Contractors who maintain ventilation ducts need to look inside them, clean them and coat them without cutting the duct open or sending a person in. They need a small, wheeled, tethered robot that carries a revolving high-pressure sprayer. An operator at the opening steers it by video and must see the way ahead and the way back. The robot drives in, sets its spray axis near the middle of the duct and sprays as it comes out. Its wheels must never cross the wet coat.

For narrow ducts the sprayer must come off without tools, so that the rest can go in to inspect. The robot works in coating mist and is washed down afterwards, but is never immersed. All motion must stop when the operator presses stop or the tether breaks.

The tether has an M12 plug with eight pins. A pump outside supplies the liquid by hose.

| Target | Value |
|---|---|
| Robots a year | 60 |
| Smallest duct, sprayer off | 203 × 152 mm |
| Ducts to be sprayed | 300 × 300 to 610 × 610 mm |
| Spray axis from the duct's mid-height | 30 mm at most |
| Length, ready to spray | 650 mm at most |
| Mass, ready to spray | 5 kg at most |
| Clearance over seams and screws | 15 mm at least |
| Distance from the opening | up to 60 m |
| Driving speed | 0.15 m/s at least |
| Work without a break | 1.5 hours |
| Liquid | 150 bar, 1.5 l/min at least |
| Sprayer's speed | 50 rpm at least |
| Full change of height | 40 s at most |
| Force on the duct's roof | 100 N at most |
| Pull when hauled out, wheels locked | 150 N |

**Design reasoning**

## What the ducts ask for

The middle of a 610 mm duct is 305 mm up, and that of a 300 mm duct 150 mm. With 30 mm allowed, the spray axis must reach 275 mm and come down to 180 mm. I take 161 to 281 mm, a rise of 120 mm. With the sprayer off, everything left must pass under 152 mm.

At 150 bar a jet leaves at √(2 × 15 MPa / 1000 kg/m³) = 173 m/s. Two 0.38 mm tips pass about 0.9 l/min each, so each pushes back with 0.015 kg/s × 173 m/s = 2.6 N. I design for 2.7 N.

The load cases are one jet alone with the lift up, the lift pressing on the roof, and 150 N on the tail.

## Choices that set the layout

| Question | Option | At the brief's limits | Result |
|---|---|---|---|
| Lift | upright mast | 66 mm deck + 120 mm stroke + 40 mm overlap = 226 mm | too tall for the 152 mm duct |
| | parallel arms, 155 mm | the 19 N load moves 85 mm lengthwise: 1.6 N m | uses up the tipping reserve |
| | one scissor stage, 155 mm arms | rises straight; 113 mm high with the sprayer off | chosen |
| Drive | a motor at each wheel | two 52 mm bodies in a 109 mm hull leave 2.5 mm a side | no room for couplings |
| | a motor a side, with a belt | the motors lie on different axles | chosen |
| Power | 12 V through the tether | 1.35 A through 120 m of 0.25 mm² copper loses 11 V | fails |
| | battery on board | 11.1 V × 2.2 Ah = 24 Wh | chosen |

## Turning on four fixed wheels

The robot is 178 mm wide in a 203 mm duct, so I steer by driving the sides differently. Each motor gives 0.5 N m, or 13 N at a 76 mm tyre. Across the 151 mm track that turns the robot with 2.0 N m. Scrubbing resists with about 0.7 × 39 N × 40.5 mm = 1.1 N m at a wheelbase of 81 mm. At 150 mm it would take all 2.0 N m, so the tyres nearly touch.

An Oldham coupling keeps side load off each wheel motor's gearbox. If the lift presses the roof and the front wheels carry everything, each takes (39 + 80) / 2 = 60 N. The outer axle bearing then sees 60 × 17 / 9 = 113 N, against 440 N static.

## Lifting gently with a scissor

A lead screw pushes the scissor's lower slide forward. Folded, the slide moves 1 mm for 8.1 mm of rise, so 19 N needs 19 × 8.1 = 154 N. The motor's 0.3 N m through a 1.5 mm lead at 29% gives 360 N. The thrust bearing holds 1.1 kN. The screw locks itself, so there is no brake.

At the top the same 360 N would lift with 360 / 0.50 = 720 N. The controller therefore lowers the motor's current from 0.64 A folded to 0.15 A raised. That limits the lift to 100 N, with 80 N left for the roof. At the top, the front ends of the rails' tracks are the last stop.

## Turning a lance full of liquid

The liquid enters along the axis from behind, so the motor sits below and drives a hollow sleeve by chain, 10 to 17 teeth. That gives 62 rpm and 0.3 × 1.7 × 0.94 = 0.48 N m. The jets lie in a plane with the axis and make no torque. The load is bearing and swivel friction, still to be measured.

The thinnest wall of the lance under pressure is 12.44 mm outside and 10 mm inside. Its hoop stress is 15 × (6.22² + 5²) / (6.22² − 5²) = 70 MPa, about a third of the yield strength of stainless steel 304.

The tips lie 194 mm ahead of the front tyres and throw 20° forward, so the robot backs away from its coat.

## Staying on four wheels

I estimate the centre of mass 41 mm ahead of the rear axle, so the weight holds the nose down with 4 kg × 9.81 × 0.041 = 1.6 N m. With the lift up, both jets use 2 × 2.7 × sin 20° × 0.28 = 0.5 N m. One jet pointing down, with the other clogged, uses about 1.0 N m. Larger tips eat into this reserve: it is gone at about 0.47 mm. A 26 N pull on the tether takes 0.5 N m more and leaves only 0.1 N m even with these tips, so the centre of mass must be measured before release. The tow bar's end is a skid that catches the robot at about 9°.

## Pieces for 60 robots a year

This volume doesn't justify moulds or casting dies, so pieces are cut from stock and designed for standard cutters: open pockets, rounded inner corners, and a sleeve whose seats are turned in one chucking.

| Pieces | Material | Process |
|---|---|---|
| Hull, lid, bezel, rails, arms, platform plates, sprayer box, side box | aluminium 6061-T6 | milled, anodised |
| Axle housings, wheel discs, rollers | aluminium 6061-T6 | turned, anodised |
| Head | aluminium 6061-T6 | milled, hard anodised throughout, because it is wetted |
| Axles, sleeve, collar, tip holders, deck posts | stainless steel 303 | turned |
| Lance | stainless steel 304 | turned, ground |
| Feed pipe and riser | stainless steel 316 | turned, milled; welded together |
| Slide bar, trunnions | brass C360 | turned |
| Bushes, cross discs | acetal | turned |
| Lift housing | acetal | milled |
| Rims | PA6 | turned |
| Windows | PC | milled |
| Gaskets | closed-cell foam | cut from sheet |

I buy the motors, belts, chain, lead screw, bearings, seals, swivel, hose couplings, tips, cameras, battery and sockets.

## Keeping mist out and liquid in

Foam gaskets, squeezed from 1.5 to 1 mm against metal stops, seal the covers. They are soft enough not to bow a thin lid. O-rings seal the windows, and lip seals the axles.

The feed pipe is welded to its riser, so no joint of the liquid's way lies inside the lift housing.

## Cables that follow the lift

The hose and two cables loop behind the robot with slack for the 120 mm rise. The tether's M12 plug has its eight-pin socket. The M8 plugs differ in coding or pins, so none enters another's socket. The tether and hose are tied to the tow bar, 20.5 mm above the floor, so a drag of 26 N lifts the nose with only 0.5 N m. At its eye the bar carries 150 N / 43 mm² = 3.5 MPa.

## Building and servicing

1. Fit windows and sockets to the hull, then axles, belts, motors, battery and board. Close it with bezel and lid, and add the wheels.
2. Build the lift with its drive, and clamp it to the deck under four posts.
3. Lay spindle, chain and motor in one half of the sprayer's box and close it. Add lance and head, and test with water.
4. Set the sprayer on the platform's ledges and push in two ring pins.

To take the sprayer off, relieve the liquid's pressure, pull the pins, open the snap coupling and unscrew two plugs. The idler pulleys have no inner flange, so a belt can be changed with the axles in place, once the lift and lid are off and the main board, the belt guard and both wheel motors are out.

## Check against the brief

| Target | Verdict |
|---|---|
| 203 × 152 mm duct | met: 178 wide, 113 high with the sprayer off and the loose hose tied down |
| 300 to 610 mm ducts | met: the turning tips reach 218 mm high when folded |
| Axis within 30 mm | met: 11 mm off in the smallest, 24 mm in the largest |
| Length 650 mm | met: 244 ahead of the front axle + 330 behind it, with the hose loop = 574 mm |
| Mass 5 kg | met by estimate, 4 to 4.5 kg; to be weighed |
| Clearance 15 mm | met: 18.5 mm under the tow bar; the signal cable's loop hangs about as low, but gives way |
| 60 m | to be tested: 26 N at the tyres against the drag of tether and hose; at a friction of 0.3 that moves 147 g/m of both together, so weigh them first |
| 0.15 m/s | 0.18 m/s at the battery's nominal 11.1 V, 0.15 m/s at 9.3 V; its cut-off must be set higher; to be timed |
| 1.5 hours | 24 Wh / 15 W = 1.6 h on an estimated load; to be tested, with a larger battery if it falls short |
| 150 bar, 1.5 l/min | 1.8 l/min calculated; joints to be tested |
| 50 rpm | 62 rpm, if swivel friction allows; to be tested |
| 40 s | 85 mm at 2.6 mm/s = 33 s, or 39 s at 9.3 V; to be timed |
| Roof force 100 N | set to 80 N if the screw passes 29%; a freer one presses harder, so each robot's current limit must be set on a force gauge; to be tested |
| Pull of 150 N | met by the tow bar: 3.5 MPa in the eye, 75 N of shear on each M4 screw; the tether and its ties are to be tested; the nose may lift until the skid touches |
| Wheels off the coat | met when it sprays in reverse |
| Sprayer off without tools | met |
| View both ways | met ahead; open behind: the lift housing hides the roof from the rear camera, and the tied hose crosses its view, so camera or hose must move |
| Mist and wash-down | to be tested; the motors aren't explosion-proof, so the buyer must say if any coating is flammable |
| Stop | to be tested: all four motors get current only while a loop through the tether is intact |

Three more weak spots stay open. The head has only about 0.85 mm of wall behind its rear holder screws; it must be made thicker there. A window's ring seals fully only when pushed right down; the window needs a longer straight side. The wheels have no brake beyond their shorted motors; I must ask the buyer how steep the ducts are, and add one if the robot can roll.

design.py (build123d, millimetres) builds the pieces and their assembly, and ends with product, the parts list, where each made piece names the folder of its shop programs. Its other words: bodies: what moves as one, the first standing still; joins: how the copies of a body hold; joints: a tree, each at 0 in the pose drawn; holds_by: the pair that keeps a setting, or hand, or load; stops: copies that meet at the end of a range; loops: pins that close a linkage; couples: gears, screws, belts and cables; rolls: how it runs on the floor; cables: drawn only; order: each copy with the way it comes from, and how far; show: about six seconds of the product at work; slack: loose by nature, but captive; along: threaded on before the wire is fixed; yearly: how many are made in a year; spec: the ratings, loads, sizes and flows of such a product; drives: what moves each axis; tools: tool points with their payload; unit: two parts of one bought reducer or screw. Part 1 of 4:

FILE: design.py
"""Tethered duct crawler with a scissor lift and a rotating airless sprayer."""
import math

from build123d import *


X, Y, Z = Vector(1, 0, 0), Vector(0, 1, 0), Vector(0, 0, 1)
SIDES = (1, -1)  # the robot's left (+x), then its right; it drives toward -y
BASED = (Align.CENTER, Align.CENTER, Align.MIN)

# Threads and fits
PITCH = {2.5: 0.45, 3: 0.5, 4: 0.7, 5: 0.8}  # ISO coarse
CLEAR = {2.5: 2.9, 3: 3.4, 4: 4.5, 5: 5.5}  # clearance holes
CAP_HEAD = {3: (5.5, 3, 2.5), 5: (8.5, 5, 4)}  # ISO 4762: across, high, key
BUTTON_HEAD = {2.5: (4.7, 1.4, 1.5), 3: (5.7, 1.65, 2), 4: (7.6, 2.2, 2.5), 5: (9.5, 2.75, 3)}  # ISO 7380
SUNK_HEAD = 2.24  # ISO 10642: the head is so many diameters across
CAP_BORE, CAP_DEPTH = 6, 3.2  # counterbore for an M3 cap screw
FINE = 1  # pitch of the fluid and cable ports
LEAD = 0.4  # lead-in chamfer
FREE_FIT = 0.2  # on a hole that a post or a panel fitting passes
RUN, SLIP, PRESS, BUSH_PRESS = 0.06, 0.03, 0.03, 0.08  # off or on a shaft's diameter
N7 = 0.01  # off the seat of a pressed bearing
K5 = 0.01  # on the journal of a pressed bearing
END_PLAY = 0.2  # along a pivot, and behind a circlip
FOAM, FOAM_SQUEEZED = 1.5, 1  # the gaskets' closed-cell sheet, free and fitted: it is soft, so that thin covers stay flat between their screws
SEAL_WASHER = (3.2, 6, 0.5)
RING_T = 1  # copper sealing rings, under every fitting in the liquid's way
BANJO_RING, PORT_RING, PIPE_END_RING = (8.2, 11.5, RING_T), (10.2, 13.5, RING_T), (5, 7.5, RING_T)

# Vehicle: measured from the middle of the front axle
TYRE_D, TYRE_W, TRACK, WHEELBASE = 76, 27, 151, 81
HULL_W, NOSE_W = 117, 113
HULL_FRONT, HULL_STEP, HULL_RAMP, HULL_REAR = -47, -22, 2.5, 127
BELLY, DECK, LID_T, LID_BEVEL = -15.5, 28, 3, 0.6
RIM = DECK - LID_T - FOAM_SQUEEZED
NOSE_Y = HULL_FRONT + FOAM_SQUEEZED  # the hull's face, behind the bezel's gasket
WALL, FLOOR_T, FRONT_WALL, REAR_WALL, CAVITY_R = 4, 2.5, 6.5, 7, 6.5
FLOOR = BELLY + FLOOR_T
MOUTH_W, SILL = 92, -9.5  # opening behind the bezel
LID_POCKET, LID_LAND = 1.2, 9
LID_SCREWS = [(s * 55, y) for s in SIDES for y in (-17, WHEELBASE / 2, 98)]
LID_BOSS_R, LID_STOP_D = 3.5, 4.8
POST_X, POST_FRONT, POST_REAR = 49.5, -43, 123.5
POSTS = [(s * POST_X, y) for s in SIDES for y in (POST_FRONT, POST_REAR)]
POST_D, POST_H, POST_FLANGE, POST_FLANGE_T, POST_GAP = 9, 7, 12, 1.5, 0.1
OUTLET_AT, OUTLET_FLANGE = (44.5, 52), (17, 2.5)  # cable outlet on the deck
OUTLET_RING, OUTLET_GROOVE = (11, 1.5), (11, 15, 1.15)  # an O-ring under its flange, squeezed 23%
BEZEL_T, BEZEL_BOTTOM, BEZEL_R, BEZEL_BORE, BEZEL_BORE_DEPTH = 4.5, -12, 2, 6.5, 2.8
SCALLOP_R, SCALLOP_DEPTH = 8, 1.5  # in the bezel's top edge, before each deck post
SPIGOT_T, BEZEL_LAND_W = 5, 104
BEZEL_SCREWS = [(s * 49, 0) for s in SIDES]
VENT_AT, PORT_HOLES, PORT_HOLE_D = (-32, -6.5), [(-21.5, -9), (-21.5, -2.5)], 2
WINDOW_D, WINDOW_SEAT, WINDOW_BORE, WINDOW_PITCH = 24.5, 28.5, 23, 33
WINDOW_T, WINDOW_FLANGE_T, SEAT_DEPTH = 3, 0.6, 3.5
WINDOW_RING = (24, 2.5)  # an O-ring, squeezed 20% between window and seat
WINDOW_LEAD_L, WINDOW_LEAD_ANGLE, WINDOW_LEAD_R = 0.8, 20, 0.3  # lead-in for the O-ring, to ISO 3601-2
WINDOW_Z = 11
REAR_WINDOW_Z = 7.5  # camera and lamp stand upright, 1 over the floor
FRONT_WINDOWS = [(k * WINDOW_PITCH, WINDOW_Z) for k in (0, 1, -1)]  # camera, then lamps
REAR_WINDOWS = [(k * WINDOW_PITCH, REAR_WINDOW_Z) for k in (0, -1)]
FRONT_CLAMPS = [((k - 1.5) * WINDOW_PITCH, WINDOW_Z) for k in range(4)]
REAR_CLAMPS = [((k - 1.5) * WINDOW_PITCH, REAR_WINDOW_Z) for k in range(3)]
BOARD_T = 1.6
LAMP_W, LAMP_H, LAMP_DROP, LAMP_R = 23, 31, 4, 3
LAMP_HOLES = [(s * 7, -15.5) for s in SIDES]  # cameras have the same
TETHER_AT, TOOL_AT, SWITCH_AT = (28, -3), (48, -6), (41.5, 12)  # on the rear wall
TETHER_THREAD, SOCKET_THREAD, SOCKET_PITCH, SWITCH_THREAD = 16, 10, 0.75, 12
BATTERY = (72, 36, 24.5)
TRAY_W, TRAY_L, TRAY_H, TRAY_R, TRAY_GAP = 78, 51, 6.5, 4, 56  # a rim round each end of the battery
MAIN_W, MAIN_L, STANDOFF_H = 76, 52, 20
MAIN_HOLES = [(sx * 32, sy * 22) for sx in SIDES for sy in SIDES]
MAIN_PLUGS = {"right lamp": (-Y, -20), "left motor": (-Y, -6), "front camera": (-Y, 8), "left lamp": (-Y, 20),  # the edge of the board, and where on it
              "rear lamp": (Y, -20), "rear camera": (Y, -8), "right motor": (Y, 6), "tool": (Y, 20),
              "tether": (X, 10.5), "deck": (X, -7.5), "switch": (-X, 9), "battery": (-X, -10)}
GUARD_W, GUARD_L, GUARD_T, GUARD_STRIP, LEAD_SLOT, LEAD_SLOT_X = 102, 105, 1, 12, (5, 14), -41  # belt guard
MAIN_Z = FLOOR + TRAY_H + STANDOFF_H + GUARD_T
PAD = (60, 30, 3)
TOW_T, TOW_W, TOW_FOOT, TOW_FROM, TOW_END, TOW_BEVEL = 4, 20, (46, 23), 108, 205, 1  # tow bar
TOW_EYES, TOW_EYE_D, TOW_SCREWS = (175, 195), 9, [(s * 16.5, HULL_REAR - REAR_WALL / 2) for s in SIDES]

# Gear motors: all four have the same face and shaft
MOTOR_D, MOTOR_L, ENCODER_L = 25, 52, 10
MOTOR_BOSS, MOTOR_BOSS_H, MOTOR_SHAFT, MOTOR_SHAFT_L, MOTOR_FLAT_FROM = 7, 2.5, 4, 13, 5
MOTOR_HOLES = [(0, s * 8.5) for s in SIDES]
BRACKET_W, BRACKET_T, BRACKET_AXIS, BRACKET_FEET = 25, 6, -FLOOR, (8, -8)
FLAT = 0.5  # depth of a flat for a set screw

# Axles: x from the middle of the vehicle
AXLE_D, AXLE_END, HEAD_D, HEAD_L = 6, 84.3, 11, 1.5
PULLEY_X, PULLEY_L, PULLEY_HUB, PULLEY_HUB_L, PULLEY_FLANGE = 38, 14, 14, 5, 23
BELT_PITCH, BELT_W, PULLEY_TEETH, BELT_TEETH = 3, 6, 20, 76  # HTD 3M
BELT_BACK, BELT_ROOT = 0.8, 0.381  # outside and inside its cords
BELT_T, BELT_PLAY = 2.4, 0.3  # over its teeth; what it has to spare on its way under a flange
BELT_WAY, BELT_WAY_X, BELT_WAY_Z = (17, 22), PULLEY_X + PULLEY_HUB_L, -PULLEY_FLANGE / 2 - BELT_T - BELT_PLAY  # a relief in the floor under each driving pulley
BELT_X = PULLEY_X + (PULLEY_HUB_L + PULLEY_L) / 2
TENSIONER_BEARING = (7, 14, 5, 9)  # 687
TENSIONER_AT, THROW = (26, -3.1), 1  # from the driven axle; the throw takes belts from 227.2 to 228.9 long
STUD_FOOT, STUD_FLATS, STUD_FOOT_L, STUD_SHOULDER = 12, 10, 3.5, 8.5
STUD_SEAT = HULL_W / 2 - WALL - BELT_X - TENSIONER_BEARING[2] / 2
SPACER_D, SPACER_L, AXLE_BORE = 8, 4, AXLE_D + 0.05
AXLE_BEARING = (6, 13, 5, 8.2)  # 686: bore, outside, width, inner ring
SPACER_X = [PULLEY_X + PULLEY_L + k * (SPACER_L + AXLE_BEARING[2]) for k in range(3)]
SEAL_D, SEAL_W, SEAL_PRESS = 14, 3, 0.2
HUB_X = SPACER_X[2] + SPACER_L
HOUSING_PILOT, HOUSING_D, HOUSING_FLANGE, HOUSING_FLANGE_T, HOUSING_L = 16, 18, 30, 2, 15
HOUSING_BORE = SPACER_D + 0.5  # it centres the middle spacer until the axle is in
HOUSING_RING, RING_BED = (16, 1), (18.6, 0.8)  # an O-ring round the pilot, which the flange squeezes 20% in a counterbore
SHOULDER_PLAY = 0.2  # the shoulder is narrower than the spacer, so that the wheel screw clamps the inner rings and not the balls
SHOULDER_FROM, SHOULDER_TO = SPACER_X[1] + SHOULDER_PLAY - HULL_W / 2, SPACER_X[1] + SPACER_L - HULL_W / 2  # between the housing's bearings
HOUSING_HOLES = [(12 * math.sin(k * math.tau / 3), 12 * math.cos(k * math.tau / 3)) for k in range(3)]
DRIVE_PIN_D, DRIVE_PIN_L, DRIVE_PIN_X, DRIVE_SLOT = 2, 10, HUB_X + 1.3, (2.1, 3)
PULLEY_SCREW_X = PULLEY_X + PULLEY_HUB_L / 2
AXLE_TAP, AXLE_FLAT_Z, AXLE_FLAT_L = 5.7, PULLEY_HUB_L / 2, 4
OLDHAM_D, DOG_W, DOG_H, CROSS_L, CROSS_BORE, CROSS_PLAY, MOTOR_HUB_L = 18, 3.5, 2.2, 5.8, 5, 0.1, 5.5  # Oldham coupling between motor and axle
CROSS_X = PULLEY_X - HEAD_L - CROSS_PLAY - CROSS_L
MOTOR_HUB_X = CROSS_X - CROSS_PLAY - MOTOR_HUB_L
MOTOR_X = MOTOR_HUB_X - 0.5 - BRACKET_T

# Wheels
RIM_W, RIM_SEAT, RIM_LIP, RIM_LIP_W, RIM_BORE, RIM_WEB = 22, 56, 59.5, 1.5, 52.5, 7
TYRE_BORE = 54.5  # before it is stretched on
DISC_D, DISC_T, DISC_X, DISC_HUB = 52, 3, 85, 12
DISC_HOLES = [(14.5 * math.sin(k * math.tau / 3), 14.5 * math.cos(k * math.tau / 3)) for k in range(3)]
STUDS, STUD_H, STUD_DIMPLE, STUD_ROWS = 22, 2, 1.2, ((2.8, 0, 0), (8.3, 0.5, 12))  # row: off the middle, stagger, lean

# Lift: measured from the lower front pivot
PIVOT_Y, PIVOT_Z, FOLDED = -45.5, 74, 19
ARM_L, ARM_W, ARM_T = 155, 13, 5
SPAN = math.sqrt(ARM_L**2 - FOLDED**2)
STROKE = 85
INNER_X, OUTER_X, INSIDE = 13.5, 19.5, 25.5  # inner faces of the arms, and of rails and plates
PIN_D, PILOT_L, TIE_TAP, SLOT_W = 6, 1.5, 8, 6.1
SLOT_FROM, SLOT_TO = SPAN - STROKE - 0.5, SPAN + 0.5
TRACK_FROM = SPAN - STROKE  # the front end of the rails' tracks stops the lift
BUSH_D, LONG_BUSH_L, ROLLER_D, BAR_D = 8, 10, 13, 9
BUSH_BORE = PIN_D + 0.1  # it closes by the press
BUSH_FLANGE_T = OUTER_X - INNER_X - ARM_T - END_PLAY
RAIL_T, RAIL_FRONT, RAIL_REAR, RAIL_BOTTOM, RAIL_TOP, RAIL_BEVEL = 10, -6.5, 192.5, -8, 10.5, 0.6
RAIL_SLOT_DEPTH = 4.5
RAIL_BORE, RAIL_BORE_DEPTH = 8.2, 2.5
FOOT_X, FOOT_FROM, FOOT_TO = 55, 2.5, 22.5  # lengthwise from the post
PLATE_T, PLATE_BEVEL = 5, 0.3
PLATE_OUTLINE = [(-6.5, -8.5), (168.5, -8.5), (168.5, 8), (155.5, 20), (29, 20), (-6.5, 5)]  # from the upper front pivot
LEDGE_W, LEDGE_T, LEDGE_FROM, LEDGE_TO, STOP_H, STOP_RELIEF = 3.5, 3, 21.3, 147, 6, 2.1  # the sprayer's seat
CROSS_SPACERS, CROSS_SPACER_D = [(16, 10), (158.5, 10.5)], 9.5
RING_PINS, RING_PIN_D, RING_PIN_HOLE = [(31, 15), (143, 15)], 5, 5.15
RING_D, RING_WIRE, RING_EYE = 24, 2, 4.5
CROSSHEAD_HALF, CROSSHEAD_L, CROSSHEAD_Z, TRUNNION_L = OUTER_X - END_PLAY, 13, (-7.5, 10), 10
SCREW_D, SCREW_LEAD, SCREW_L, NUT_THREAD, NUT_FLANGE = 8, 1.5, 116, 12, 14  # Tr8 x 1.5
THRUST_BEARING = (6, 17, 9, 9)  # 30/6, two rows in angular contact
LOCK_PITCH, LOCK_NUT, LOCK_THREAD_END, TONGUE_W, TONGUE_L = 0.75, (10, 3), 12.2, 3, 3  # the screw's end, from its shoulder
COUPLER_D, COUPLER_L, COUPLER_NOSE, COUPLER_FROM, COUPLER_SCREW = 12, 6.8, (6.5, 4), 12.4, 4.5
RETAINER, RETAINER_T, RETAINER_BORE, RETAINER_HOLES = (31, 15), 1.5, 11, [(s * 11.5, 0) for s in SIDES]  # over the thrust bearing

# Tail block and lift housing: measured from the lead screw's axis at the face between them
TAIL_L, TAIL_BOTTOM, TAIL_TOP, TAIL_BORE = 19.5, -19, 20.5, 13.5
TAIL_GASKET, TAIL_GASKET_AT = (32, 30, 3.2), (-6, -1)
HOME_AT, HOME_TAP, HOME_TAIL = (-17, 7.5), 9.5, (4, 12)  # the home sensor, and the plain end behind its thread
TAIL_SCREW = (-15.5, 1)
CASE_W, CASE_L, CASE_BOTTOM, CASE_CHAMFER = 2 * (INSIDE + RAIL_T), 92, -17, 7  # long enough to take the motor in with its whole shaft
CASE_SIDE, CASE_FRONT, CASE_END, CASE_ROOF, CASE_FLOOR_T, CASE_R = 4, 9.5, 7, 3, 3, 4.2
TAG_WAY, TAG_WAY_R, TAG_WAY_TOP = (23, 2.5), 3.2, 2.5  # a relief in the rear wall, for the motor's terminals as it is put in
CASE_SCREWS = [(29.5, 15), (-29.5, 15), (-11.5, -12)]
CASE_SCREW_SUNK, FLOOR_STOP_D = 6, 5.4  # how deep their heads lie; the stops that set the floor gasket's squeeze
CASE_FLOOR_SCREWS = [(s * 31.5, y) for s in SIDES for y in (CASE_END / 2, CASE_L - CASE_END / 2)]
FEED_AT, FEED_THREAD, FEED_BORE, FEED_GRIP, ELBOW_THREAD = (18.5, -10), 10, 5, 3, 8
RISER_W, RISER_T, RISER_TOP, RISER_D, RISER_PLAY = 13.8, 12, 22, 4, 0.1
RISER_Y = -RISER_T / 2
STUD_L = 8  # how deep the fittings and the head's plug are screwed in
PIPE_L, PIPE_GRIP, PIPE_THREAD_L, INLET_COUPLER_L = 121, 10, 12, 50
PIPE_HOLE, BEAD, PIPE_RING, PIPE_GROOVE = FEED_THREAD + 0.05, 1.5, (8, 1), (8.4, 1.5)  # an O-ring in each wall of the housing
PIPE_RINGS_Y = (CASE_FRONT / 2, CASE_L - CASE_END / 2)
PIPE_LEAD, PIPE_LEAD_ANGLE = 0.4, 30  # leads the rear ring into its wall
EYE_D, EYE_H, FERRULE_D, ELBOW_L = 13, 8, 12, 55
EYE_Z = RISER_TOP + RING_T + EYE_H / 2
COUPLER_Y = PIPE_L - FEED_GRIP - PIPE_GRIP
SIDE_SOCKET_AT, REAR_SOCKET_AT, LEAD_CLIP_AT, LEAD_CLIP_EYE = (28, 8), (21, 6), (17, 14), 14.5
STRIP, STRIP_AT, STRIP_POLES, STRIP_PITCH = (7, 6, 22), (-22, -8), 8, 2.54  # on the rear wall, beside the motor, with its screws toward the opening
SIDE_PLUG, REAR_PLUG, TOOL_PLUG_L = (12, 30), (32, 14), 34  # angled plugs: height of the bend, length of the arm
HOSE_D, CABLE_D = 10, 5

# Sprayer: measured from the lance's axis at the front of the box
BOX_Y, LANCE_Z = -20, 161
BOX_HALF, BOX_L, BOX_TOP, BOX_BOTTOM, BOX_CORNER, BOX_BEVEL = 25, 134, 25, -60, (10, 12), 0.8
BOX_WALL, BOX_FRONT_WALL, BOX_REAR_WALL, BOX_R, BOX_BOSS_R, SIDE_BOSS_L = 2, 12, 8.5, 4.5, 4.5, 6
BOX_SCREWS = [(5.5, -22), (32.5, 19), (104.5, 19), (129.5, 20), (129.5, -36)]
BOX_DOWELS, DOWEL_D, DOWEL_L = [(5.5, -39), (129.5, -24)], 3, 10
DOWEL_HOLE = {1: DOWEL_D + SLIP, -1: DOWEL_D}  # the left half lifts off the dowels
BOX_PINS = [(y + PIVOT_Y - BOX_Y, z + PIVOT_Z + FOLDED - LANCE_Z) for y, z in RING_PINS]
SEAT_CORNER = (BOX_Y - PIVOT_Y - END_PLAY / 2, LANCE_Z + BOX_BOTTOM - PIVOT_Z - FOLDED)  # between the plates' ledges and stops
FRONT_BEARING = (17, 35, 10, 22.8)  # 6003-2RS, held both ways; its lips seal the box
REAR_BEARING = (15, 28, 7, 19.2)  # 6902-2RS, floating in the box
KEEPER, KEEPER_CIRCLE = 5, 42  # four button heads, each 1.25 over the front bearing's outer ring
KEEPERS = [(sx * KEEPER_CIRCLE / math.sqrt(8), sz * KEEPER_CIRCLE / math.sqrt(8)) for sx in SIDES for sz in SIDES]
CHAIN_Y, CHAIN_PITCH, CHAIN_LINKS, CHAIN_ROLLER, CHAIN_C = 94, 6.35, 26, 3.3, 38.9  # 04C; the chain is taut at 39.05
SMALL_TEETH, LARGE_TEETH, TOOTH_T, SMALL_HUB, LARGE_HUB, LARGE_BORE = 10, 17, 2.8, (13, 5.5), (24, 8), 16
LANCE_MOTOR_Y = CHAIN_Y - TOOTH_T / 2 - SMALL_HUB[1] - 0.3 - BRACKET_T
SHOULDER_Y = CHAIN_Y - TOOTH_T / 2 - LARGE_HUB[1]
SENSOR_AT, SENSOR_D, SENSOR_PITCH, SENSOR_L, SENSOR_GAP, SENSOR_ROOM = (25, 0), 5, 0.5, 20, 0.5, 13
WIRE_HOLE_AT, WIRE_HOLE_D, GROMMET_BORE, GROMMET_D, GROMMET_PANEL, GROMMET_ROOM = (27, -33), 12, 8, 16, 1.5, 17  # the motor's plugs pass it
SIDE_L, SIDE_H, SIDE_T, SIDE_AT = 116, 57.5, 14.5, (67, -17.5)
SIDE_END, SIDE_WALL, SIDE_FLOOR, SIDE_BOSS_H, SIDE_R = 8, 2.5, 2.5, 2, 3.2
SIDE_LAND, COLUMN_R, COLUMN_STOP_D = 5.5, 5.5, 6.3  # lands and stops set the gaskets' squeeze
SIDE_COLUMNS = [(-34, 0), (51.5, 0)]  # these and the next from the middle of the side box
COVER_SCREWS = [(sx * 54.5, sy * 24) for sx in SIDES for sy in SIDES]
COVER_T, COVER_BEVEL, RIBS, RIB_PITCH, RIB_DEPTH = 3, 1, 17, 2.5, 0.3
GLANDS, GLAND_THREAD, GLAND_Z = (11, -12), 8, 8
SPRAY_PLUGS = {"power": (1, 8), "signal": (1, -8), "motor": (-1, -9.6), "encoder": (-1, 0.2), "index": (-1, 9.6)}  # which end of the sprayer board, and how high
SPRAY_W, SPRAY_L, SPRAY_X = 58, 44, 10  # sprayer board
SPRAY_HOLES = [(sx * 25, sy * 18) for sx in SIDES for sy in SIDES]
SLEEVE_D, SLEEVE_BORE, SLEEVE_END, SLEEVE_TAP = 16.6, 9, 137, 10
CLIP_W, CLIP_GROOVES = 1.1, [(16.2, FRONT_BEARING[2]), (14.3, BOX_L)]  # DIN 471 behind each bearing: diameter, and where it starts
SENSOR_TIP, HOME_TIP = SLEEVE_D / 2 + SENSOR_GAP, SPAN + CROSSHEAD_L / 2 + SENSOR_GAP - RAIL_REAR
INDEX_L, INDEX_DEPTH, HUB_FLAT_Y, HUB_FLAT_L = 8, 1.5, SHOULDER_Y + LARGE_HUB[1] / 2, 6  # flats for the sensor and the sprocket's screw
NOSE_D, NOSE_L, NOSE_FLATS, NOSE_FLAT_L, STUB_L = 26, 15.5, 24, 8, 13
LANCE_D, LANCE_L = 17, 124.5
LANCE_BORE, LANCE_THREAD, LANCE_THREAD_L, SPIGOT_L, PORT_D = 10, 14, 16, 25, 12.5
LANCE_TAP, RELIEF_D, RELIEF_L, SPIGOT_D, SPIGOT_LEAD = LANCE_THREAD_L + 1.5, 12.8, 2, PORT_D - RUN, (0.35, 1)
LANCE_RING, PORT_GROOVE, PORT_GROOVE_AT = (12, 1.5), (14.8, 2), 20.5  # an O-ring in a closed groove of each port, squeezed 21% on the spigot
PORT_DEPTH, PORT_DRILL = SPIGOT_L + 1, (PORT_D - 0.2, SPIGOT_L + 1.6)  # as reamed, and as drilled before
SEAT_RING, RING_SQUEEZE = (3, 2.5), 0.2  # the tip seat's O-ring, and the share of its cord that is squeezed
COLLAR_D, COLLAR_L, COLLAR_GAP, COLLAR_SLIT, SLIT_ANGLE, COLLAR_SCREW_R = 36, 28.5, 0.5, 1, 30, 12.7
COLLAR_BORE, COLLAR_SEAT = 9, 5  # for the screw's head, which bears so far above the slit
SNAP_L, ROTOR_L, SWIVEL_D, SWIVEL_FLATS, SWIVEL_L, FITTING_L = 28, 6, 20, 17, 32, 57
ROTOR_COLLAR = (14, 2, 6)
ROTOR_Y = SLEEVE_END + RING_T
SWIVEL_Y = ROTOR_Y + ROTOR_L
SNAP_Y = SWIVEL_Y + SWIVEL_L + RING_T
FITTING_Y = SNAP_Y + SNAP_L + RING_T
INLET_W, INLET_L, INLET_STANDOFF, FORK_PLAY = 34, 6, 20, 0.3
INLET_HOLES = [(sx * 13, sz * 13) for sx in SIDES for sz in SIDES]
HEAD_H, HEAD_FRONT_W, HEAD_FACE, HEAD_ANGLE, HEAD_SLEEVE_D, HEAD_LENGTH = 25, 21, 33, 20, 24.5, 70.5
HEAD_LAND = 0.5  # behind the slanted faces, for a wall round the rear holder screws' threads
HEAD_BORE, JET_BORE, PLUG_THREAD, PLUG_D = 5, 3, 8, 10
HEAD_Y = -NOSE_L - STUB_L - LANCE_L - HEAD_LENGTH
HOLDER_FLANGE, HOLDER_FLANGE_T, HOLDER_D, HOLDER_H, HOLDER_NOSE, HOLDER_DISH, HOLDER_THROAT = 31, 3, 19, 19.5, 15, 12, 5
HOLDER_PILOT, HOLDER_PILOT_L, PILOT_RECESS, SEAT_D, SEAT_FLOOR, SEAT_BITE = 12, 1.5, 1.8, 8, 5.5, 0.04
SEAT_FOOT = SEAT_RING[1] * (1 - RING_SQUEEZE) - SEAT_FLOOR
HOLDER_HOLES = [(s * 12.5, 0) for s in SIDES]
TIP_H, TIP_D, FLAG_L, FLAG_H, FLAG_T, FLAG_Z = 12, 9, 44, 8.5, 4, 22.5
ORIFICE, TIP_LEAD = 0.38, (0.8, 3.8)  # 0.9 litres a minute and 2.7 N a jet; the taper that pushes the seat back
STOP_PIN, STOP_PIN_R, STOP_PIN_Y, LUG_R = (2, 6), 6.5, 5.7, 7.5  # the tip's lug meets the pin at spray and at clean


def at(origin, z_dir=Z, x_dir=None):
    """A place whose z axis looks along z_dir."""
    return Location(Plane(origin=origin, x_dir=x_dir, z_dir=z_dir))


def holes(places, way, d, depth, lead=0.0):
    """Plain holes that enter at places and run along way, with a 90 degree lead-in."""
    with Locations(*[at(p, way) for p in places]):
        Cylinder(d / 2, depth, align=BASED, mode=Mode.SUBTRACT)
        if lead:
            Cone(d / 2 + lead, d / 2 - 0.1, lead + 0.1, align=BASED, mode=Mode.SUBTRACT)


def tapped(places, way, size, depth, pitch=None):
    """Blind threads, with the drill's run-out under the tap."""
    pitch = pitch or PITCH[size]
    holes(places, way, size, depth)
    holes(places, way, size - pitch, depth + 1.5 * pitch)


def countersunk(places, way, size, depth):
    holes(places, way, CLEAR[size], depth, (SUNK_HEAD * size - CLEAR[size]) / 2)


def counterbored(places, way, size, depth, d=CAP_BORE, deep=CAP_DEPTH):
    holes(places, way, CLEAR[size], depth)
    holes(places, way, d, deep)


def turned(*profile):
    """Revolves a half section, given as (diameter, z) corners, about z."""
    with BuildSketch(Plane.XZ) as half:
        with BuildLine():
            Polyline(*[(d / 2, z) for d, z in profile], close=True)
        make_face()
    revolve(half.sketch, Axis.Z)


def block(x, y, z, mode=Mode.ADD):
    """A box between two x, two y and two z."""
    with Locations((sum(x) / 2, sum(y) / 2, sum(z) / 2)):
        Box(abs(x[1] - x[0]), abs(y[1] - y[0]), abs(z[1] - z[0]), mode=mode)


def hexagon(across, z0, z1, mode=Mode.ADD):
    with BuildSketch(Plane.XY.offset(z0)) as section:
        RegularPolygon(across / 2, 6, major_radius=False)
    extrude(section.sketch, z1 - z0, mode=mode)


def corners(sketch, test):
    return [v for v in sketch.vertices() if test(v.X, v.Y)]


# ---------------------------------------------------------------- vehicle

def hull_outline(front=HULL_FRONT):
    half = [(NOSE_W / 2, front), (NOSE_W / 2, HULL_STEP), (HULL_W / 2, HULL_STEP + HULL_RAMP), (HULL_W / 2, HULL_REAR)]
    with BuildSketch() as plan:
        Polygon(*half, *[(-x, y) for x, y in half[::-1]], align=None)
        fillet(corners(plan, lambda x, y: y == HULL_STEP), CAVITY_R)
        fillet(corners(plan, lambda x, y: y == HULL_REAR), 3)
    return plan.sketch


def hull_cavity():
    """The room in the hull, with a boss for each lid screw."""
    front, rear, side = NOSE_Y + FRONT_WALL, HULL_REAR - REAR_WALL, HULL_W / 2 - WALL
    with BuildSketch() as plan:
        with Locations((0, (front + rear) / 2)):
            RectangleRounded(2 * side, rear - front, CAVITY_R)
        with Locations(*LID_SCREWS):
            Circle(LID_BOSS_R, mode=Mode.SUBTRACT)
        fillet(corners(plan, lambda x, y: any(math.dist((x, y), p) < LID_BOSS_R + 0.01 for p in LID_SCREWS) and abs(abs(x) - side) < 0.01), CAVITY_R)
    return plan.sketch


def window_seats(places, way, depth):
    holes(places, way, WINDOW_BORE, depth)
    holes(places, way, WINDOW_SEAT, SEAT_DEPTH, 0.3)


def make_hull():
    middle = WHEELBASE / 2
    with BuildPart() as hull:
        extrude(Pos(Z=BELLY) * hull_outline(NOSE_Y), RIM - BELLY, dir=Z)
        extrude(Pos(Z=FLOOR) * hull_cavity(), RIM - FLOOR, dir=Z, mode=Mode.SUBTRACT)
        block((-MOUTH_W / 2, MOUTH_W / 2), (NOSE_Y, NOSE_Y + FRONT_WALL + 1), (SILL, RIM), Mode.SUBTRACT)
        with BuildSketch(Plane.XY.offset(FLOOR)):  # battery tray
            with Locations((0, middle)):
                RectangleRounded(TRAY_W, TRAY_L, TRAY_R)
                RectangleRounded(BATTERY[0] + 0.6, BATTERY[1] + 0.6, TRAY_R + 0.3, mode=Mode.SUBTRACT)
                Rectangle(TRAY_GAP, TRAY_L, mode=Mode.SUBTRACT)  # a driver passes from the mouth to the rear camera's screws
        extrude(amount=TRAY_H)
        tapped([(x, middle + y, FLOOR + TRAY_H) for x, y in MAIN_HOLES], -Z, 3, 6)
        tapped([(x, y, RIM) for x, y in LID_SCREWS], -Z, 3, 7)
        tapped([(x, y, RIM) for x, y in POSTS], -Z, 3, 8.5)
        for side, driven in zip(SIDES, (0, WHEELBASE)):
            with BuildSketch(Plane.XY.offset(BELT_WAY_Z)):  # lets the belt pass under the pulley's inner flange
                with Locations((side * BELT_WAY_X, driven)):
                    RectangleRounded(*BELT_WAY, CAVITY_R)
            extrude(amount=FLOOR - BELT_WAY_Z, mode=Mode.SUBTRACT)
            for d, depth in ((HOUSING_PILOT, WALL + 1), RING_BED):
                holes([(side * HULL_W / 2, y, 0) for y in (0, WHEELBASE)], -side * X, d, depth)
            holes([(side * HULL_W / 2, axle + y, z) for axle in (0, WHEELBASE) for y, z in HOUSING_HOLES], -side * X, 3, WALL + 1)
            holes([(side * (MOTOR_X + BRACKET_T / 2), driven + y, BELLY) for y in BRACKET_FEET], Z, CLEAR[3], FLOOR_T)
            holes([(side * HULL_W / 2, driven + side * (TENSIONER_AT[0] - THROW), TENSIONER_AT[1])], -side * X, CLEAR[3], WALL)
        tapped([(x, y, BELLY) for x, y in TOW_SCREWS], Z, 4, 7.2)
        holes([(x, NOSE_Y, z) for x, z in BEZEL_SCREWS], Y, 3, FRONT_WALL + 1)
        window_seats([(x, HULL_REAR, z) for x, z in REAR_WINDOWS], -Y, REAR_WALL)  # the rear wall
        holes([(x, HULL_REAR, z) for x, z in REAR_CLAMPS], -Y, 3, REAR_WALL + 1)
        holes([(x + u, HULL_REAR, z + v) for x, z in REAR_WINDOWS for u, v in LAMP_HOLES], -Y, 2.5, REAR_WALL)
        for (x, z), thread in ((TETHER_AT, TETHER_THREAD), (TOOL_AT, SOCKET_THREAD), (SWITCH_AT, SWITCH_THREAD)):
            holes([(x, HULL_REAR, z)], -Y, thread, REAR_WALL + 2)
    return hull.part


def lid_room():
    """The plan of what lies inside the lid's sealing land."""
    front, rear = HULL_FRONT + LID_LAND, HULL_REAR - LID_LAND
    with BuildSketch() as plan:
        with Locations((0, (front + rear) / 2)):
            RectangleRounded(HULL_W - 2 * LID_LAND + 4, rear - front, CAVITY_R)
    return plan.sketch


def make_lid():
    with BuildPart() as lid:
        extrude(hull_outline(), LID_T, dir=Z)
        chamfer(lid.edges().group_by(Axis.Z)[-1], LID_BEVEL)
        extrude(lid_room(), LID_POCKET, dir=Z, mode=Mode.SUBTRACT)
        with Locations(*[(x, y, -FOAM_SQUEEZED) for x, y in LID_SCREWS + POSTS]):  # stops that set the gasket's squeeze
            Cylinder(LID_STOP_D / 2, FOAM_SQUEEZED, align=BASED)
        holes([(x, y, -FOAM_SQUEEZED) for x, y in LID_SCREWS + POSTS], Z, CLEAR[3], LID_T + FOAM_SQUEEZED)
        holes([(*OUTLET_AT, 0)], Z, SOCKET_THREAD + FREE_FIT, LID_T)
    return lid.part


def make_lid_gasket():
    with BuildPart() as gasket:
        extrude(hull_outline(), FOAM, dir=Z)
        extrude(lid_room(), FOAM, dir=Z, mode=Mode.SUBTRACT)
        holes([(x, y, 0) for x, y in LID_SCREWS + POSTS], Z, LID_STOP_D + FREE_FIT, FOAM)
    return gasket.part


def make_bezel():
    """Its back lies on z = 0 and its face looks along z; y is up."""
    with BuildPart() as bezel:
        block((-NOSE_W / 2, NOSE_W / 2), (BEZEL_BOTTOM, DECK), (0, BEZEL_T))
        fillet(bezel.edges().filter_by(Axis.Y).group_by(Axis.Z)[-1], BEZEL_R)
        holes([(s * POST_X, DECK + SCALLOP_R - SCALLOP_DEPTH, 0) for s in SIDES], Z, 2 * SCALLOP_R, BEZEL_T)
        for width, depth in ((BEZEL_LAND_W, FOAM_SQUEEZED), (MOUTH_W - FREE_FIT, SPIGOT_T)):  # a land that bears on the hull, and a spigot that stands on its sill, level with its rim
            block((-width / 2, width / 2), (SILL, RIM), (-depth, 0))
        window_seats([(x, y, BEZEL_T) for x, y in FRONT_WINDOWS], -Z, BEZEL_T + SPIGOT_T)
        holes([(x, y, BEZEL_T) for x, y in FRONT_CLAMPS], -Z, 3, BEZEL_T + SPIGOT_T)
        counterbored([(x, y, BEZEL_T) for x, y in BEZEL_SCREWS], -Z, 3, BEZEL_T + FOAM_SQUEEZED, BEZEL_BORE, BEZEL_BORE_DEPTH)
        holes([(*VENT_AT, BEZEL_T)], -Z, 2.5, BEZEL_T + SPIGOT_T)
        holes([(x, y, BEZEL_T) for x, y in PORT_HOLES], -Z, PORT_HOLE_D, 1.5)
        tapped([(x + u, y + v, -SPIGOT_T) for x, y in FRONT_WINDOWS for u, v in LAMP_HOLES], Z, 2.5, 5.2)
    return bezel.part


def make_bezel_gasket():
    """It lies round the bezel's land, and both its ends meet the lid's gasket."""
    with BuildPart() as gasket:
        block((-NOSE_W / 2, NOSE_W / 2), (BEZEL_BOTTOM, RIM), (0, FOAM))
        block((-BEZEL_LAND_W / 2 - FREE_FIT, BEZEL_LAND_W / 2 + FREE_FIT), (SILL - FREE_FIT, RIM), (0, FOAM), Mode.SUBTRACT)
    return gasket.part


def make_window():
    """Its flange lies on the seat's floor, under the O-ring, which goes on over a taper with rounded edges."""
    flange = WINDOW_SEAT - FREE_FIT
    nose = WINDOW_D - 2 * WINDOW_LEAD_L * math.tan(math.radians(WINDOW_LEAD_ANGLE))
    profile = [(0, 0), (flange, 0), (flange, WINDOW_FLANGE_T), (WINDOW_D, WINDOW_FLANGE_T), (WINDOW_D, WINDOW_T - WINDOW_LEAD_L), (nose, WINDOW_T), (0, WINDOW_T)]
    with BuildPart() as window:
        with BuildSketch(Plane.XZ) as half:
            Polygon(*[(d / 2, z) for d, z in profile], align=None)
            fillet(corners(half, lambda r, z: r > 0 and z > WINDOW_T / 2), WINDOW_LEAD_R)
        revolve(axis=Axis.Z)
    return window.part


def make_battery_pad():
    with BuildPart() as pad:
        with BuildSketch():
            RectangleRounded(*PAD[:2], 3)
        extrude(amount=PAD[2])
    return pad.part


def make_belt_guard():
    """It lies under the main board and roofs both belts; the battery's plug passes the slot."""
    with BuildPart() as guard:
        with BuildSketch() as plan:
            RectangleRounded(GUARD_W, GUARD_L, 3)
            with Locations(*[(0, s * (MAIN_L + GUARD_L) / 2) for s in SIDES]):
                RectangleRounded(GUARD_W - 2 * GUARD_STRIP, GUARD_L, 3, mode=Mode.SUBTRACT)
            with Locations((LEAD_SLOT_X, MAIN_PLUGS["battery"][1])):
                RectangleRounded(*LEAD_SLOT, 1, mode=Mode.SUBTRACT)
        extrude(amount=GUARD_T)
        holes([(x, y, 0) for x, y in MAIN_HOLES], Z, CLEAR[3], GUARD_T)
    return guard.part


def make_tow_bar():
    """Its eyes take the pull of tether and hose, under the axles' height; its end is the skid that catches the robot at 9 degrees."""
    foot_end = TOW_FROM + TOW_FOOT[1]
    with BuildPart() as bar:
        with BuildSketch() as plan:
            with Locations((0, TOW_FROM + TOW_FOOT[1] / 2)):
                RectangleRounded(*TOW_FOOT, 3)
            with Locations((0, (TOW_FROM + TOW_END) / 2)):
                SlotOverall(TOW_END - TOW_FROM, TOW_W, rotation=90)
            fillet(corners(plan, lambda x, y: math.dist((abs(x), y), (TOW_W / 2, foot_end)) < 0.01), 8)
        extrude(amount=TOW_T)
        chamfer(bar.edges().group_by(Axis.Z)[0], TOW_BEVEL)
        holes([(0, y, 0) for y in TOW_EYES], Z, TOW_EYE_D, TOW_T)
        countersunk([(x, y, 0) for x, y in TOW_SCREWS], Z, 4, TOW_T)
    return bar.part


def circuit_board(width, length, radius, places, hole, drop=0):
    with BuildPart() as board:
        with BuildSketch():
            with Locations((0, -drop)):
                RectangleRounded(width, length, radius)
            with Locations(*places):
                Circle(hole / 2, mode=Mode.SUBTRACT)
        extrude(amount=BOARD_T)
    return board.part


def make_main_board():
    return circuit_board(MAIN_W, MAIN_L, 2, MAIN_HOLES, 3.2)


def make_lamp_board():
    return circuit_board(LAMP_W, LAMP_H, LAMP_R, LAMP_HOLES, 2.7, LAMP_DROP)


def make_sprayer_board():
    return circuit_board(SPRAY_W, SPRAY_L, 2, SPRAY_HOLES, 2.7)


def make_motor_bracket():
    """The motor's face lies on z = 0; the foot looks along -y."""
    with BuildPart() as bracket:
        with BuildSketch() as plan:
            Rectangle(BRACKET_W, 2 * BRACKET_AXIS)
            chamfer(corners(plan, lambda x, y: y > 0), 5)
        extrude(amount=BRACKET_T)
        holes([(0, 0, 0)], Z, MOTOR_BOSS, BRACKET_T, LEAD)
        counterbored([(x, y, BRACKET_T) for x, y in MOTOR_HOLES], -Z, 3, BRACKET_T)
        tapped([(x, -BRACKET_AXIS, BRACKET_T / 2) for x in BRACKET_FEET], Y, 3, 6.5)
    return bracket.part


def make_axle_housing():
    """The flange lies on the hull's side at z = 0. A shoulder between the bearings holds the axle both ways."""
    pilot, seat, step = HOUSING_PILOT - SLIP, AXLE_BEARING[1] - N7, HOUSING_L - SEAL_W - 0.2
    with BuildPart() as housing:
        turned((seat + 0.6, -WALL), (pilot - 2 * LEAD, -WALL), (pilot, LEAD - WALL), (pilot, 0), (HOUSING_FLANGE, 0), (HOUSING_FLANGE, HOUSING_FLANGE_T),
               (HOUSING_D, HOUSING_FLANGE_T), (HOUSING_D, HOUSING_L), (SEAL_D + 2 * LEAD, HOUSING_L), (SEAL_D, HOUSING_L - LEAD), (SEAL_D, step),
               (seat + 0.6, step), (seat, step - 0.3), (seat, SHOULDER_TO), (HOUSING_BORE, SHOULDER_TO), (HOUSING_BORE, SHOULDER_FROM), (seat, SHOULDER_FROM), (seat, 0.3 - WALL))
        holes([(x, y, 0) for x, y in HOUSING_HOLES], Z, CLEAR[3], HOUSING_FLANGE_T)
    return housing.part


def axle(head_d):
    """The pulley stops on the head at z = 0; the flat looks along y."""
    length = AXLE_END - PULLEY_X
    with BuildPart() as shaft:
        turned((0, -HEAD_L), (head_d, -HEAD_L), (head_d, 0), (AXLE_D, 0), (AXLE_D, length - LEAD), (AXLE_D - 2 * LEAD, length), (0, length))
        tapped([(0, 0, length)], -Z, 3, AXLE_TAP)
        block((-AXLE_D, AXLE_D), (AXLE_D / 2 - FLAT, AXLE_D), (AXLE_FLAT_Z - AXLE_FLAT_L / 2, AXLE_FLAT_Z + AXLE_FLAT_L / 2), Mode.SUBTRACT)
        holes([(0, AXLE_D, DRIVE_PIN_X - PULLEY_X)], -Y, DRIVE_PIN_D, 2 * AXLE_D)
    return shaft.part


def dog(z, angle):
    """The tongue of an Oldham coupling's hub, from z up."""
    with BuildSketch(Plane.XY.offset(z)) as plan:
        Circle(OLDHAM_D / 2)
        Rectangle(2 * OLDHAM_D, DOG_W - RUN, rotation=angle, mode=Mode.INTERSECT)
    extrude(plan.sketch, DOG_H)


def make_drive_axle():
    """Its tongue stands upright when the motor is lowered on to it."""
    with BuildPart() as shaft:
        add(axle(OLDHAM_D))
        dog(-HEAD_L - DOG_H, 90)
    return shaft.part


def make_idler_axle():
    return axle(HEAD_D)


def make_motor_hub():
    with BuildPart() as hub:
        Cylinder(OLDHAM_D / 2, MOTOR_HUB_L, align=BASED)
        dog(MOTOR_HUB_L, 0)
        holes([(0, 0, 0)], Z, MOTOR_SHAFT, MOTOR_HUB_L + DOG_H, LEAD)
        holes([(0, OLDHAM_D / 2, MOTOR_HUB_L / 2)], -Y, 3, OLDHAM_D / 2)
    return hub.part


def make_cross_disc():
    """It slides on both tongues, so that the gearbox takes no side load from an axle up to 0.4 off its line."""
    depth = DOG_H + CROSS_PLAY
    with BuildPart() as disc:
        Cylinder(OLDHAM_D / 2, CROSS_L, align=BASED)
        holes([(0, 0, 0)], Z, CROSS_BORE, CROSS_L)
        block((-OLDHAM_D, OLDHAM_D), (-DOG_W / 2, DOG_W / 2), (0, depth), Mode.SUBTRACT)
        block((-DOG_W / 2, DOG_W / 2), (-OLDHAM_D, OLDHAM_D), (CROSS_L - depth, CROSS_L), Mode.SUBTRACT)
    return disc.part


def make_tensioner_stud():
    """Its foot lies on the hull's wall at z = 0. A spanner swings it about its eccentric screw, which then clamps it."""
    journal, end = TENSIONER_BEARING[0] - SLIP, STUD_SEAT + TENSIONER_BEARING[2] + LEAD
    with BuildPart() as stud:
        turned((0, 0), (STUD_FOOT, 0), (STUD_FOOT, STUD_FOOT_L), (STUD_SHOULDER, STUD_FOOT_L), (STUD_SHOULDER, STUD_SEAT), (journal, STUD_SEAT), (journal, end - LEAD),
               (journal - 2 * LEAD, end), (0, end))
        for side in SIDES:
            block((side * STUD_FLATS / 2, side * STUD_FOOT), (-STUD_FOOT, STUD_FOOT), (0, STUD_FOOT_L), Mode.SUBTRACT)
        holes([(-THROW, 0, 0)], Z, 3, end)
    return stud.part


def tube(outside, bore, length, lead=0.3):
    with BuildPart() as sleeve:
        Cylinder(outside / 2, length, align=BASED)
        holes([(0, 0, length)], -Z, bore, length, lead)
        holes([(0, 0, 0)], Z, bore, length, lead)
    return sleeve.part


def make_axle_spacer():
    return tube(SPACER_D, AXLE_BORE, SPACER_L, 0.2)

def make_rim():
    """z = 0 is the middle of the tyre. The bead seats are those of a 2.2 inch model tyre."""
    edge, lip, face = RIM_W / 2, RIM_W / 2 - RIM_LIP_W, DISC_X - DISC_T - TRACK / 2
    with BuildPart() as rim:
        turned((RIM_BORE, -edge), (RIM_LIP, -edge), (RIM_LIP, -lip), (RIM_SEAT, -lip), (RIM_SEAT, lip), (RIM_LIP, lip), (RIM_LIP, edge), (RIM_BORE, edge),
               (RIM_BORE, face), (DISC_HUB + 2 * LEAD, face), (DISC_HUB, face - LEAD), (DISC_HUB, face - RIM_WEB), (RIM_BORE, face - RIM_WEB))
        holes([(x, y, face) for x, y in DISC_HOLES], -Z, 3, RIM_WEB)
    return rim.part


def make_wheel_disc():
    """Its face lies on z = 0; the slot in the hub takes the axle's cross pin."""
    hub, end = DISC_HUB - RUN, HUB_X - DISC_X
    with BuildPart() as disc:
        turned((AXLE_BORE, 0), (DISC_D - 1, 0), (DISC_D, -0.5), (DISC_D, -DISC_T), (hub, -DISC_T), (hub, end + LEAD), (hub - 2 * LEAD, end), (AXLE_BORE, end))
        block((-DRIVE_SLOT[0] / 2, DRIVE_SLOT[0] / 2), (-DISC_HUB, DISC_HUB), (end, end + DRIVE_SLOT[1]), Mode.SUBTRACT)
        countersunk([(x, y, 0) for x, y in DISC_HOLES], -Z, 3, DISC_T)
    return disc.part


def make_deck_post():
    """It stops short of the deck, so that its flange presses on the rail's foot."""
    top = POST_H + POST_FLANGE_T
    with BuildPart() as post:
        turned((CLEAR[3], POST_GAP), (POST_D - 2 * LEAD, POST_GAP), (POST_D, POST_GAP + LEAD), (POST_D, POST_H), (POST_FLANGE, POST_H), (POST_FLANGE, top - LEAD),
               (POST_FLANGE - 2 * LEAD, top), (CLEAR[3], top))
    return post.part


# ---------------------------------------------------------------- lift

def make_left_rail():
    """Its inner face lies on x = 0."""
    with BuildPart() as rail:
        block((0, RAIL_T), (RAIL_FRONT, RAIL_REAR), (RAIL_BOTTOM, RAIL_TOP))
        chamfer(rail.edges().filter_by(Axis.Z).group_by(Axis.Y)[0], RAIL_BEVEL)
        for post, way in ((POST_FRONT - PIVOT_Y, 1), (POST_REAR - PIVOT_Y, -1)):  # feet that the deck posts clamp
            block((RAIL_T, FOOT_X - INSIDE), (post + way * FOOT_FROM, post + way * FOOT_TO), (RAIL_BOTTOM, RAIL_BOTTOM + POST_H))
            holes([(POST_X - INSIDE, post, RAIL_BOTTOM)], Z, POST_D + FREE_FIT, POST_H)
        with BuildSketch(Plane.YZ):  # track for the crosshead
            with Locations(((TRACK_FROM + SLOT_TO) / 2, 0)):
                SlotCenterToCenter(SLOT_TO - TRACK_FROM, SLOT_W)
        extrude(amount=RAIL_SLOT_DEPTH, mode=Mode.SUBTRACT)
        counterbored([(RAIL_T, 0, 0), (RAIL_T, RAIL_REAR + TAIL_SCREW[0], TAIL_SCREW[1])], -X, 4, RAIL_T, RAIL_BORE, RAIL_BORE_DEPTH)
        holes([(0, 0, 0)], X, PIN_D, PILOT_L, 0.3)
    return rail.part


def make_right_rail():
    with BuildPart() as rail:
        add(mirror(make_left_rail(), Plane.YZ, mode=Mode.PRIVATE))
    return rail.part


def make_left_plate():
    """Its inner face lies on x = 0."""
    with BuildPart() as plate:
        with BuildSketch(Plane.YZ) as side:
            Polygon(*PLATE_OUTLINE, align=None)
            fillet(corners(side, lambda y, z: z > 0), 4)
            fillet(corners(side, lambda y, z: z < 0), 1.5)
            with Locations(((SLOT_FROM + SLOT_TO) / 2, 0)):
                SlotCenterToCenter(SLOT_TO - SLOT_FROM, SLOT_W, mode=Mode.SUBTRACT)
        extrude(amount=PLATE_T)
        chamfer(plate.edges().group_by(Axis.X)[-1], PLATE_BEVEL)
        front, seat = SEAT_CORNER
        with BuildSketch(Plane.YZ):  # the sprayer lies on the ledge and against the stop, with its holes in line for the pins
            Polygon((LEDGE_FROM, seat - LEDGE_T), (LEDGE_TO, seat - LEDGE_T), (LEDGE_TO, seat), (front, seat), (front, seat + STOP_H), (LEDGE_FROM, seat + STOP_H), align=None)
            with Locations((front + 1.4, seat + 1.4)):
                Circle(STOP_RELIEF, mode=Mode.SUBTRACT)
        extrude(amount=-LEDGE_W)
        ties = [(0, y, z) for y, z in [(0, 0), *CROSS_SPACERS]]
        holes(ties, X, CLEAR[4], PLATE_T)
        holes(ties, X, PIN_D, PILOT_L, 0.3)
        holes([(PLATE_T, y, z) for y, z in RING_PINS], -X, RING_PIN_HOLE, PLATE_T, 0.3)
    return plate.part


def make_right_plate():
    with BuildPart() as plate:
        add(mirror(make_left_plate(), Plane.YZ, mode=Mode.PRIVATE))
    return plate.part


def arm(bores):
    with BuildPart() as link:
        with BuildSketch():
            with Locations((ARM_L / 2, 0)):
                SlotCenterToCenter(ARM_L, ARM_W)
        extrude(amount=ARM_T)
        for k, bore in enumerate(bores):
            holes([(k * ARM_L / 2, 0, 0)], Z, bore, ARM_T, 0.3)
            holes([(k * ARM_L / 2, 0, ARM_T)], -Z, bore, ARM_T, 0.3)
    return link.part


def make_inner_arm():
    return arm((BUSH_D, PIN_D, PIN_D))


def make_outer_arm():
    return arm((BUSH_D, BUSH_D, BUSH_D))


def bush(length):
    seat = BUSH_D + BUSH_PRESS
    with BuildPart() as liner:
        turned((BUSH_BORE, -BUSH_FLANGE_T), (ARM_W - 1, -BUSH_FLANGE_T), (ARM_W - 1, 0), (seat, 0), (seat, length - 0.3), (seat - 0.6, length), (BUSH_BORE, length))
    return liner.part


def make_long_bush():
    """It goes through an arm into the end of a roller, and ties the two."""
    return bush(LONG_BUSH_L)


def make_short_bush():
    return bush(ARM_T - 0.2)


def make_lower_roller():
    return tube(ROLLER_D, BUSH_D, 2 * INNER_X)


def make_upper_roller():
    return tube(ROLLER_D, BUSH_D, 2 * OUTER_X)


def make_side_sleeve():
    return tube(ROLLER_D, PIN_D, INSIDE - OUTER_X)


def stepped_bar(*steps):
    """Turns a bar that is the same at both ends; steps: (diameter, the z at which it ends)."""
    half = [(steps[0][0], steps[0][1])]
    for (_, start), (d, end) in zip(steps, steps[1:]):
        half += [(d, start), (d, end)]
    d, end = half.pop()
    half += [(d, end - 0.3), (d - 0.6, end), (0, end)]
    turned(*[(d, -z) for d, z in half[::-1]], *half)


def tie_bar(*steps):
    end = steps[-1][1]
    with BuildPart() as bar:
        stepped_bar(*steps)
        tapped([(0, 0, end)], -Z, 4, TIE_TAP)
        tapped([(0, 0, -end)], Z, 4, TIE_TAP)
    return bar.part


def make_pivot_shaft():
    return tie_bar((PIN_D - RUN, INSIDE + PILOT_L))


def make_cross_spacer():
    return tie_bar((CROSS_SPACER_D, INSIDE), (PIN_D - RUN, INSIDE + PILOT_L - END_PLAY))


def make_centre_bar():
    with BuildPart() as bar:
        stepped_bar((BAR_D, INNER_X), (PIN_D + PRESS, INNER_X + ARM_T), (PIN_D - RUN, OUTER_X + ARM_T))
    return bar.part


def make_slide_bar():
    with BuildPart() as bar:
        stepped_bar((BAR_D, INNER_X), (PIN_D + PRESS, INNER_X + ARM_T), (PIN_D - RUN, INSIDE + PLATE_T))
    return bar.part


def make_crosshead():
    with BuildPart() as crosshead:
        block((-CROSSHEAD_HALF, CROSSHEAD_HALF), (-CROSSHEAD_L / 2, CROSSHEAD_L / 2), CROSSHEAD_Z)
        holes([(0, CROSSHEAD_L / 2, 0)], -Y, NUT_THREAD, CROSSHEAD_L)
        for side in SIDES:
            holes([(side * CROSSHEAD_HALF, 0, 0)], -side * X, PIN_D, TRUNNION_L, 0.3)
    return crosshead.part


def make_trunnion():
    """z = 0 is the end that is pressed into the crosshead."""
    tight, running, length = PIN_D + PRESS, PIN_D - RUN, 2 * TRUNNION_L
    with BuildPart() as pin:
        turned((0, 0), (tight - 0.6, 0), (tight, 0.3), (tight, TRUNNION_L), (running, TRUNNION_L), (running, length - 0.3), (running - 0.6, length), (0, length))
    return pin.part


def make_tail_block():
    bearing, notch, home = THRUST_BEARING, RISER_W / 2 + RISER_PLAY, (HOME_AT[0], -TAIL_L, HOME_AT[1])
    with BuildPart() as tail:
        block((-INSIDE, INSIDE), (-TAIL_L, 0), (TAIL_BOTTOM, RAIL_TOP))
        block((-CASE_W / 2, CASE_W / 2), (-TAIL_L, 0), (RAIL_TOP, TAIL_TOP))
        holes([(0, -TAIL_L, 0)], Y, TAIL_BORE, TAIL_L)
        holes([(0, -TAIL_L, 0)], Y, bearing[1] - N7, bearing[2], LEAD)
        tapped([(x, -TAIL_L, z) for x, z in RETAINER_HOLES], Y, 3, 5.5)
        holes([home], Y, SENSOR_D, HOME_TAP)
        holes([home], Y, SENSOR_D - SENSOR_PITCH, TAIL_L)
        counterbored([(x, -TAIL_L, z) for x, z in CASE_SCREWS], Y, 3, TAIL_L, deep=CASE_SCREW_SUNK)
        for side in SIDES:
            tapped([(side * INSIDE, *TAIL_SCREW)], -side * X, 4, 9.6)
        block((FEED_AT[0] - notch, FEED_AT[0] + notch), (-RISER_T - RISER_PLAY, 0), (TAIL_BOTTOM, TAIL_TOP), Mode.SUBTRACT)  # holds the riser
        with BuildSketch(Plane.XZ):  # the gasket's bed
            with Locations(TAIL_GASKET_AT):
                RectangleRounded(*TAIL_GASKET)
        extrude(amount=FOAM_SQUEEZED, mode=Mode.SUBTRACT)
    return tail.part


def make_tail_gasket():
    with BuildPart() as gasket:
        with BuildSketch():
            with Locations(TAIL_GASKET_AT):
                RectangleRounded(TAIL_GASKET[0] - FREE_FIT, TAIL_GASKET[1] - FREE_FIT, TAIL_GASKET[2])
        extrude(amount=FOAM)
        for place, d in (((0, 0), TAIL_BORE), (HOME_AT, SENSOR_D - SENSOR_PITCH), (CASE_SCREWS[2], CLEAR[3])):
            holes([(*place, 0)], Z, d, FOAM)
    return gasket.part


def make_feed_riser():
    """It is welded to the feed pipe, so that the liquid meets no aluminium and no joint in the lift. The origin is where the pipe enters."""
    top = RISER_TOP - FEED_AT[1]
    with BuildPart() as riser:
        block((-RISER_W / 2, RISER_W / 2), (-RISER_T, 0), (CASE_BOTTOM - FEED_AT[1], top))
        holes([(0, 0, 0)], -Y, PIPE_HOLE, FEED_GRIP)
        holes([(0, 0, 0)], -Y, FEED_BORE, RISER_D / 2 - RISER_Y)
        tapped([(0, RISER_Y, top)], -Z, ELBOW_THREAD, STUD_L + 1.5, FINE)
        holes([(0, RISER_Y, top)], -Z, RISER_D, top)
    return riser.part


def make_feed_pipe():
    """z = 0 is the end in the riser; the other is threaded for the coupler."""
    (groove, width), outside = PIPE_GROOVE, []
    for y in PIPE_RINGS_Y:
        start = y + FEED_GRIP - width / 2
        outside += [(FEED_THREAD, start), (groove, start), (groove, start + width), (FEED_THREAD, start + width)]
    with BuildPart() as pipe:
        turned((FEED_BORE, 0), (FEED_THREAD, 0), *outside, (FEED_THREAD, PIPE_L - 0.7), (FEED_THREAD - 1.4, PIPE_L), (FEED_BORE, PIPE_L))
    return pipe.part


def make_bearing_retainer():
    """It keeps the thrust bearing in the tail block when the screw pulls."""
    with BuildPart() as retainer:
        with BuildSketch():
            SlotOverall(*RETAINER)
        extrude(amount=RETAINER_T)
        holes([(0, 0, 0)], Z, RETAINER_BORE, RETAINER_T)
        holes([(x, y, 0) for x, y in RETAINER_HOLES], Z, CLEAR[3], RETAINER_T)
    return retainer.part


def make_coupler():
    """It sits on the motor's shaft. Its slot, at z = 0, turns the lead screw's tongue with play all round, so that it takes no pull or side load."""
    (nose, nose_l), slot = COUPLER_NOSE, (TONGUE_W + FREE_FIT) / 2
    with BuildPart() as coupler:
        turned((0, 0), (COUPLER_D, 0), (COUPLER_D, COUPLER_L), (nose, COUPLER_L), (nose, COUPLER_L + nose_l), (0, COUPLER_L + nose_l))
        holes([(0, 0, COUPLER_L + nose_l)], -Z, MOTOR_SHAFT, COUPLER_L + nose_l, 0.3)
        block((-COUPLER_D, COUPLER_D), (-slot, slot), (0, TONGUE_L), Mode.SUBTRACT)
        holes([(0, COUPLER_D / 2, COUPLER_SCREW)], -Y, 3, COUPLER_D / 2)
    return coupler.part


def case_room():
    """The plan of the room in the lift housing."""
    with BuildSketch() as room:
        with Locations((0, (CASE_FRONT + CASE_L - CASE_END) / 2)):
            RectangleRounded(CASE_W - 2 * CASE_SIDE, CASE_L - CASE_FRONT - CASE_END, CASE_R)
    return room.sketch
